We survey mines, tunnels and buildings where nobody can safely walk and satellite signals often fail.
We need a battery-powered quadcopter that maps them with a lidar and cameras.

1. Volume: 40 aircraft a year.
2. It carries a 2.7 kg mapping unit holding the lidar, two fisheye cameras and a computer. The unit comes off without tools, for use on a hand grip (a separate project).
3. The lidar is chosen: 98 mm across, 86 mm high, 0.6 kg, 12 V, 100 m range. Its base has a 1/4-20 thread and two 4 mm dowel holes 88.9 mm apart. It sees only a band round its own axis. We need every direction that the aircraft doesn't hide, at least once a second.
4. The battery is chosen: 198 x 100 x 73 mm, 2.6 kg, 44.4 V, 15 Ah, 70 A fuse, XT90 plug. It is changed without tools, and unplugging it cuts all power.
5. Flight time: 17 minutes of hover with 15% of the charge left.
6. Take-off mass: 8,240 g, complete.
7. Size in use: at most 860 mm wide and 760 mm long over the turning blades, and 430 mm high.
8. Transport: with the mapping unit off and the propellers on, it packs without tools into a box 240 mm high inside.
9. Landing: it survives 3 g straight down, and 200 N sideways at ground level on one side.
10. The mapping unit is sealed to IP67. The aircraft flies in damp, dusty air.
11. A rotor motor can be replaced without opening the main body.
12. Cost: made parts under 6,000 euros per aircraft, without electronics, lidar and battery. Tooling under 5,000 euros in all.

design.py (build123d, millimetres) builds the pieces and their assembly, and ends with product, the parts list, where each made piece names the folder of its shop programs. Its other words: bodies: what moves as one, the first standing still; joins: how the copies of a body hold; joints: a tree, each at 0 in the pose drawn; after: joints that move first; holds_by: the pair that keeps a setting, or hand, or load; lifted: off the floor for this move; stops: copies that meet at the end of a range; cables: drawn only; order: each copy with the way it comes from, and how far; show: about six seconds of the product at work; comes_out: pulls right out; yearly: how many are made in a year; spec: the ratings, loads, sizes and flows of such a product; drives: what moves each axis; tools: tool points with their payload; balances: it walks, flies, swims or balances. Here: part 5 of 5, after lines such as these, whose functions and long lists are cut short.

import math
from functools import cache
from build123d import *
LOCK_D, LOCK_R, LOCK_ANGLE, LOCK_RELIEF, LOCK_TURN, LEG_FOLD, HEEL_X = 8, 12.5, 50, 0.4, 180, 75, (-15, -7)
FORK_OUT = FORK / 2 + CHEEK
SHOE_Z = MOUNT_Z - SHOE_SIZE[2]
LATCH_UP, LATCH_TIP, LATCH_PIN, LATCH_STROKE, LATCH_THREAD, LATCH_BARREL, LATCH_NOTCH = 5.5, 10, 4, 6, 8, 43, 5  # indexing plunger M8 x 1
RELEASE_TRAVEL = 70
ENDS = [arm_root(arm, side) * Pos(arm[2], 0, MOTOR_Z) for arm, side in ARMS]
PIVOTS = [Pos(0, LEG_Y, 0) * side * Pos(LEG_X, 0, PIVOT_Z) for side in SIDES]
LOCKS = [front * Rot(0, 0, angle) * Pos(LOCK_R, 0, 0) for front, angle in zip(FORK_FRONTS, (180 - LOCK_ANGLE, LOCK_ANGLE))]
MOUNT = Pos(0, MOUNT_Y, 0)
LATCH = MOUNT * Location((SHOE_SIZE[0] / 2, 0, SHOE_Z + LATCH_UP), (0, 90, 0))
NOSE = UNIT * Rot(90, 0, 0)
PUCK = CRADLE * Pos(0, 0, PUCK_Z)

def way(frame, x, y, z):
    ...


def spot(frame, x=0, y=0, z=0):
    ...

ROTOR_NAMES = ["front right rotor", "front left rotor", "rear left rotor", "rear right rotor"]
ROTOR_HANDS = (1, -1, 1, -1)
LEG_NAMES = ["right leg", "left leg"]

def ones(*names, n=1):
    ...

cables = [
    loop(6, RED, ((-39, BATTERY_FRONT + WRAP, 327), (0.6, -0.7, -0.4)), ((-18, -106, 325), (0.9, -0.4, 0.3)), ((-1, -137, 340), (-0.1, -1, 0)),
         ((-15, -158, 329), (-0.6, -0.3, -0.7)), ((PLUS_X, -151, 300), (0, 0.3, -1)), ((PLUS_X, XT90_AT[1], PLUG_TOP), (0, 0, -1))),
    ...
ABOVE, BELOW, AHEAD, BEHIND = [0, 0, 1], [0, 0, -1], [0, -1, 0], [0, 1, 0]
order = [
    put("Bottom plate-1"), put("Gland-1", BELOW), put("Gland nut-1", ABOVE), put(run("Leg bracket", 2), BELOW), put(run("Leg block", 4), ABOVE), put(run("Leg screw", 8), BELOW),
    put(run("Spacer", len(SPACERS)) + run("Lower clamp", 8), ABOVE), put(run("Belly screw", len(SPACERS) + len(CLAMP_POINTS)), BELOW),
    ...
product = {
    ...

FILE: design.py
    "joints": [
        *[{"name": name, "type": "hinge", "on": "frame", "moves": name, "at": spot(end, z=15), "axis": [0, 0, 1]} for name, end in zip(ROTOR_NAMES, ENDS)],
        *[{"name": f"{name} lock", "type": "hinge", "on": "frame", "moves": f"{name} lock", "at": spot(LOCKS[k], z=-FORK_OUT), "axis": way(PIVOTS[k], 0, 1, 0), "range": [0, LOCK_TURN],
           "holds_by": [f"Lock washer-{k + 1}", f"Lock clip-{k + 1}"]} for k, name in enumerate(LEG_NAMES)],
        *[{"name": name, "type": "hinge", "on": "frame", "moves": name, "at": spot(PIVOTS[k]), "axis": way(PIVOTS[k], 0, -1, 0), "range": [0, LEG_FOLD],
           "after": {f"{name} lock": LOCK_TURN}, "lifted": True, "holds_by": [f"Lock bolt-{k + 1}", f"Leg socket-{k + 1}"]} for k, name in enumerate(LEG_NAMES)],
        {"name": "payload latch", "type": "slide", "on": "frame", "moves": "payload latch", "at": spot(LATCH), "axis": [1, 0, 0], "range": [0, LATCH_STROKE],
         "holds_by": ["Latch pin-1", "Latch body-1"]},
        {"name": "payload release", "type": "slide", "on": "frame", "moves": "mapping unit", "at": spot(MOUNT, z=SHOE_Z), "axis": AHEAD, "range": [0, RELEASE_TRAVEL],
         "after": {"payload latch": LATCH_STROKE}, "comes_out": True, "holds_by": ["Latch pin-1", "Payload rail-1"]},
        {"name": "lidar cradle", "type": "hinge", "on": "mapping unit", "moves": "cradle", "at": spot(NOSE), "axis": [0, -1, 0]},
        {"name": "lidar scan", "type": "hinge", "on": "cradle", "moves": "scan head", "at": spot(PUCK, z=40), "axis": [0, 0, 1]},
    ],
    "stops": [
        *[{"joint": f"{name} lock", "at": at, "between": ones("Leg lever", "Leg bracket", n=k + 1)} for k, name in enumerate(LEG_NAMES) for at in (0, LOCK_TURN)],
        *[{"joint": name, "at": at, "between": ones("Leg socket", other, n=k + 1)} for k, name in enumerate(LEG_NAMES) for at, other in ((0, "Leg bracket"), (LEG_FOLD, "Lock bolt"))],
        {"joint": "payload release", "at": 0, "between": ["Payload rail-1", "Rail stop-1"]},
    ],
    "drives": [
        *[{"joint": name, "by": [f"Motor stator-{k + 1}", f"Motor magnets-{k + 1}"], "rated": 0.75, "peak": 1.2, "speed": 62000} for k, name in enumerate(ROTOR_NAMES)],
        {"joint": "lidar cradle", "by": ["Torque stator-1", "Torque rotor-1"], "rated": 0.3, "peak": 0.6, "speed": 360},
        {"joint": "lidar scan", "by": ["Puck base-1", "Scan head-1"], "rated": 0.02, "peak": 0.05, "speed": 7200},
    ],
    "tools": [{"on": "Payload shoe-1", "at": spot(MOUNT, z=SHOE_Z), "payload_kg": 2.7}],
    "balances": True,
    "cables": cables,
    "order": order,
    "show": [
        {"move": {"lidar scan": 720, "lidar cradle": 90}, "seconds": 1.5},
        {"light": True, "seconds": 0.3},
        {"move": {"lidar scan": 3600, "lidar cradle": 720, **{name: hand * 3600 for name, hand in zip(ROTOR_NAMES, ROTOR_HANDS)}}, "seconds": 5, "steady": True},
    ],
    "spec": {"size": [None, None, 385], "grams": 8240, "volts": 44.4, "loads": [{"on": "Motor plate-1", "newtons": 45, "way": ABOVE}]},
}
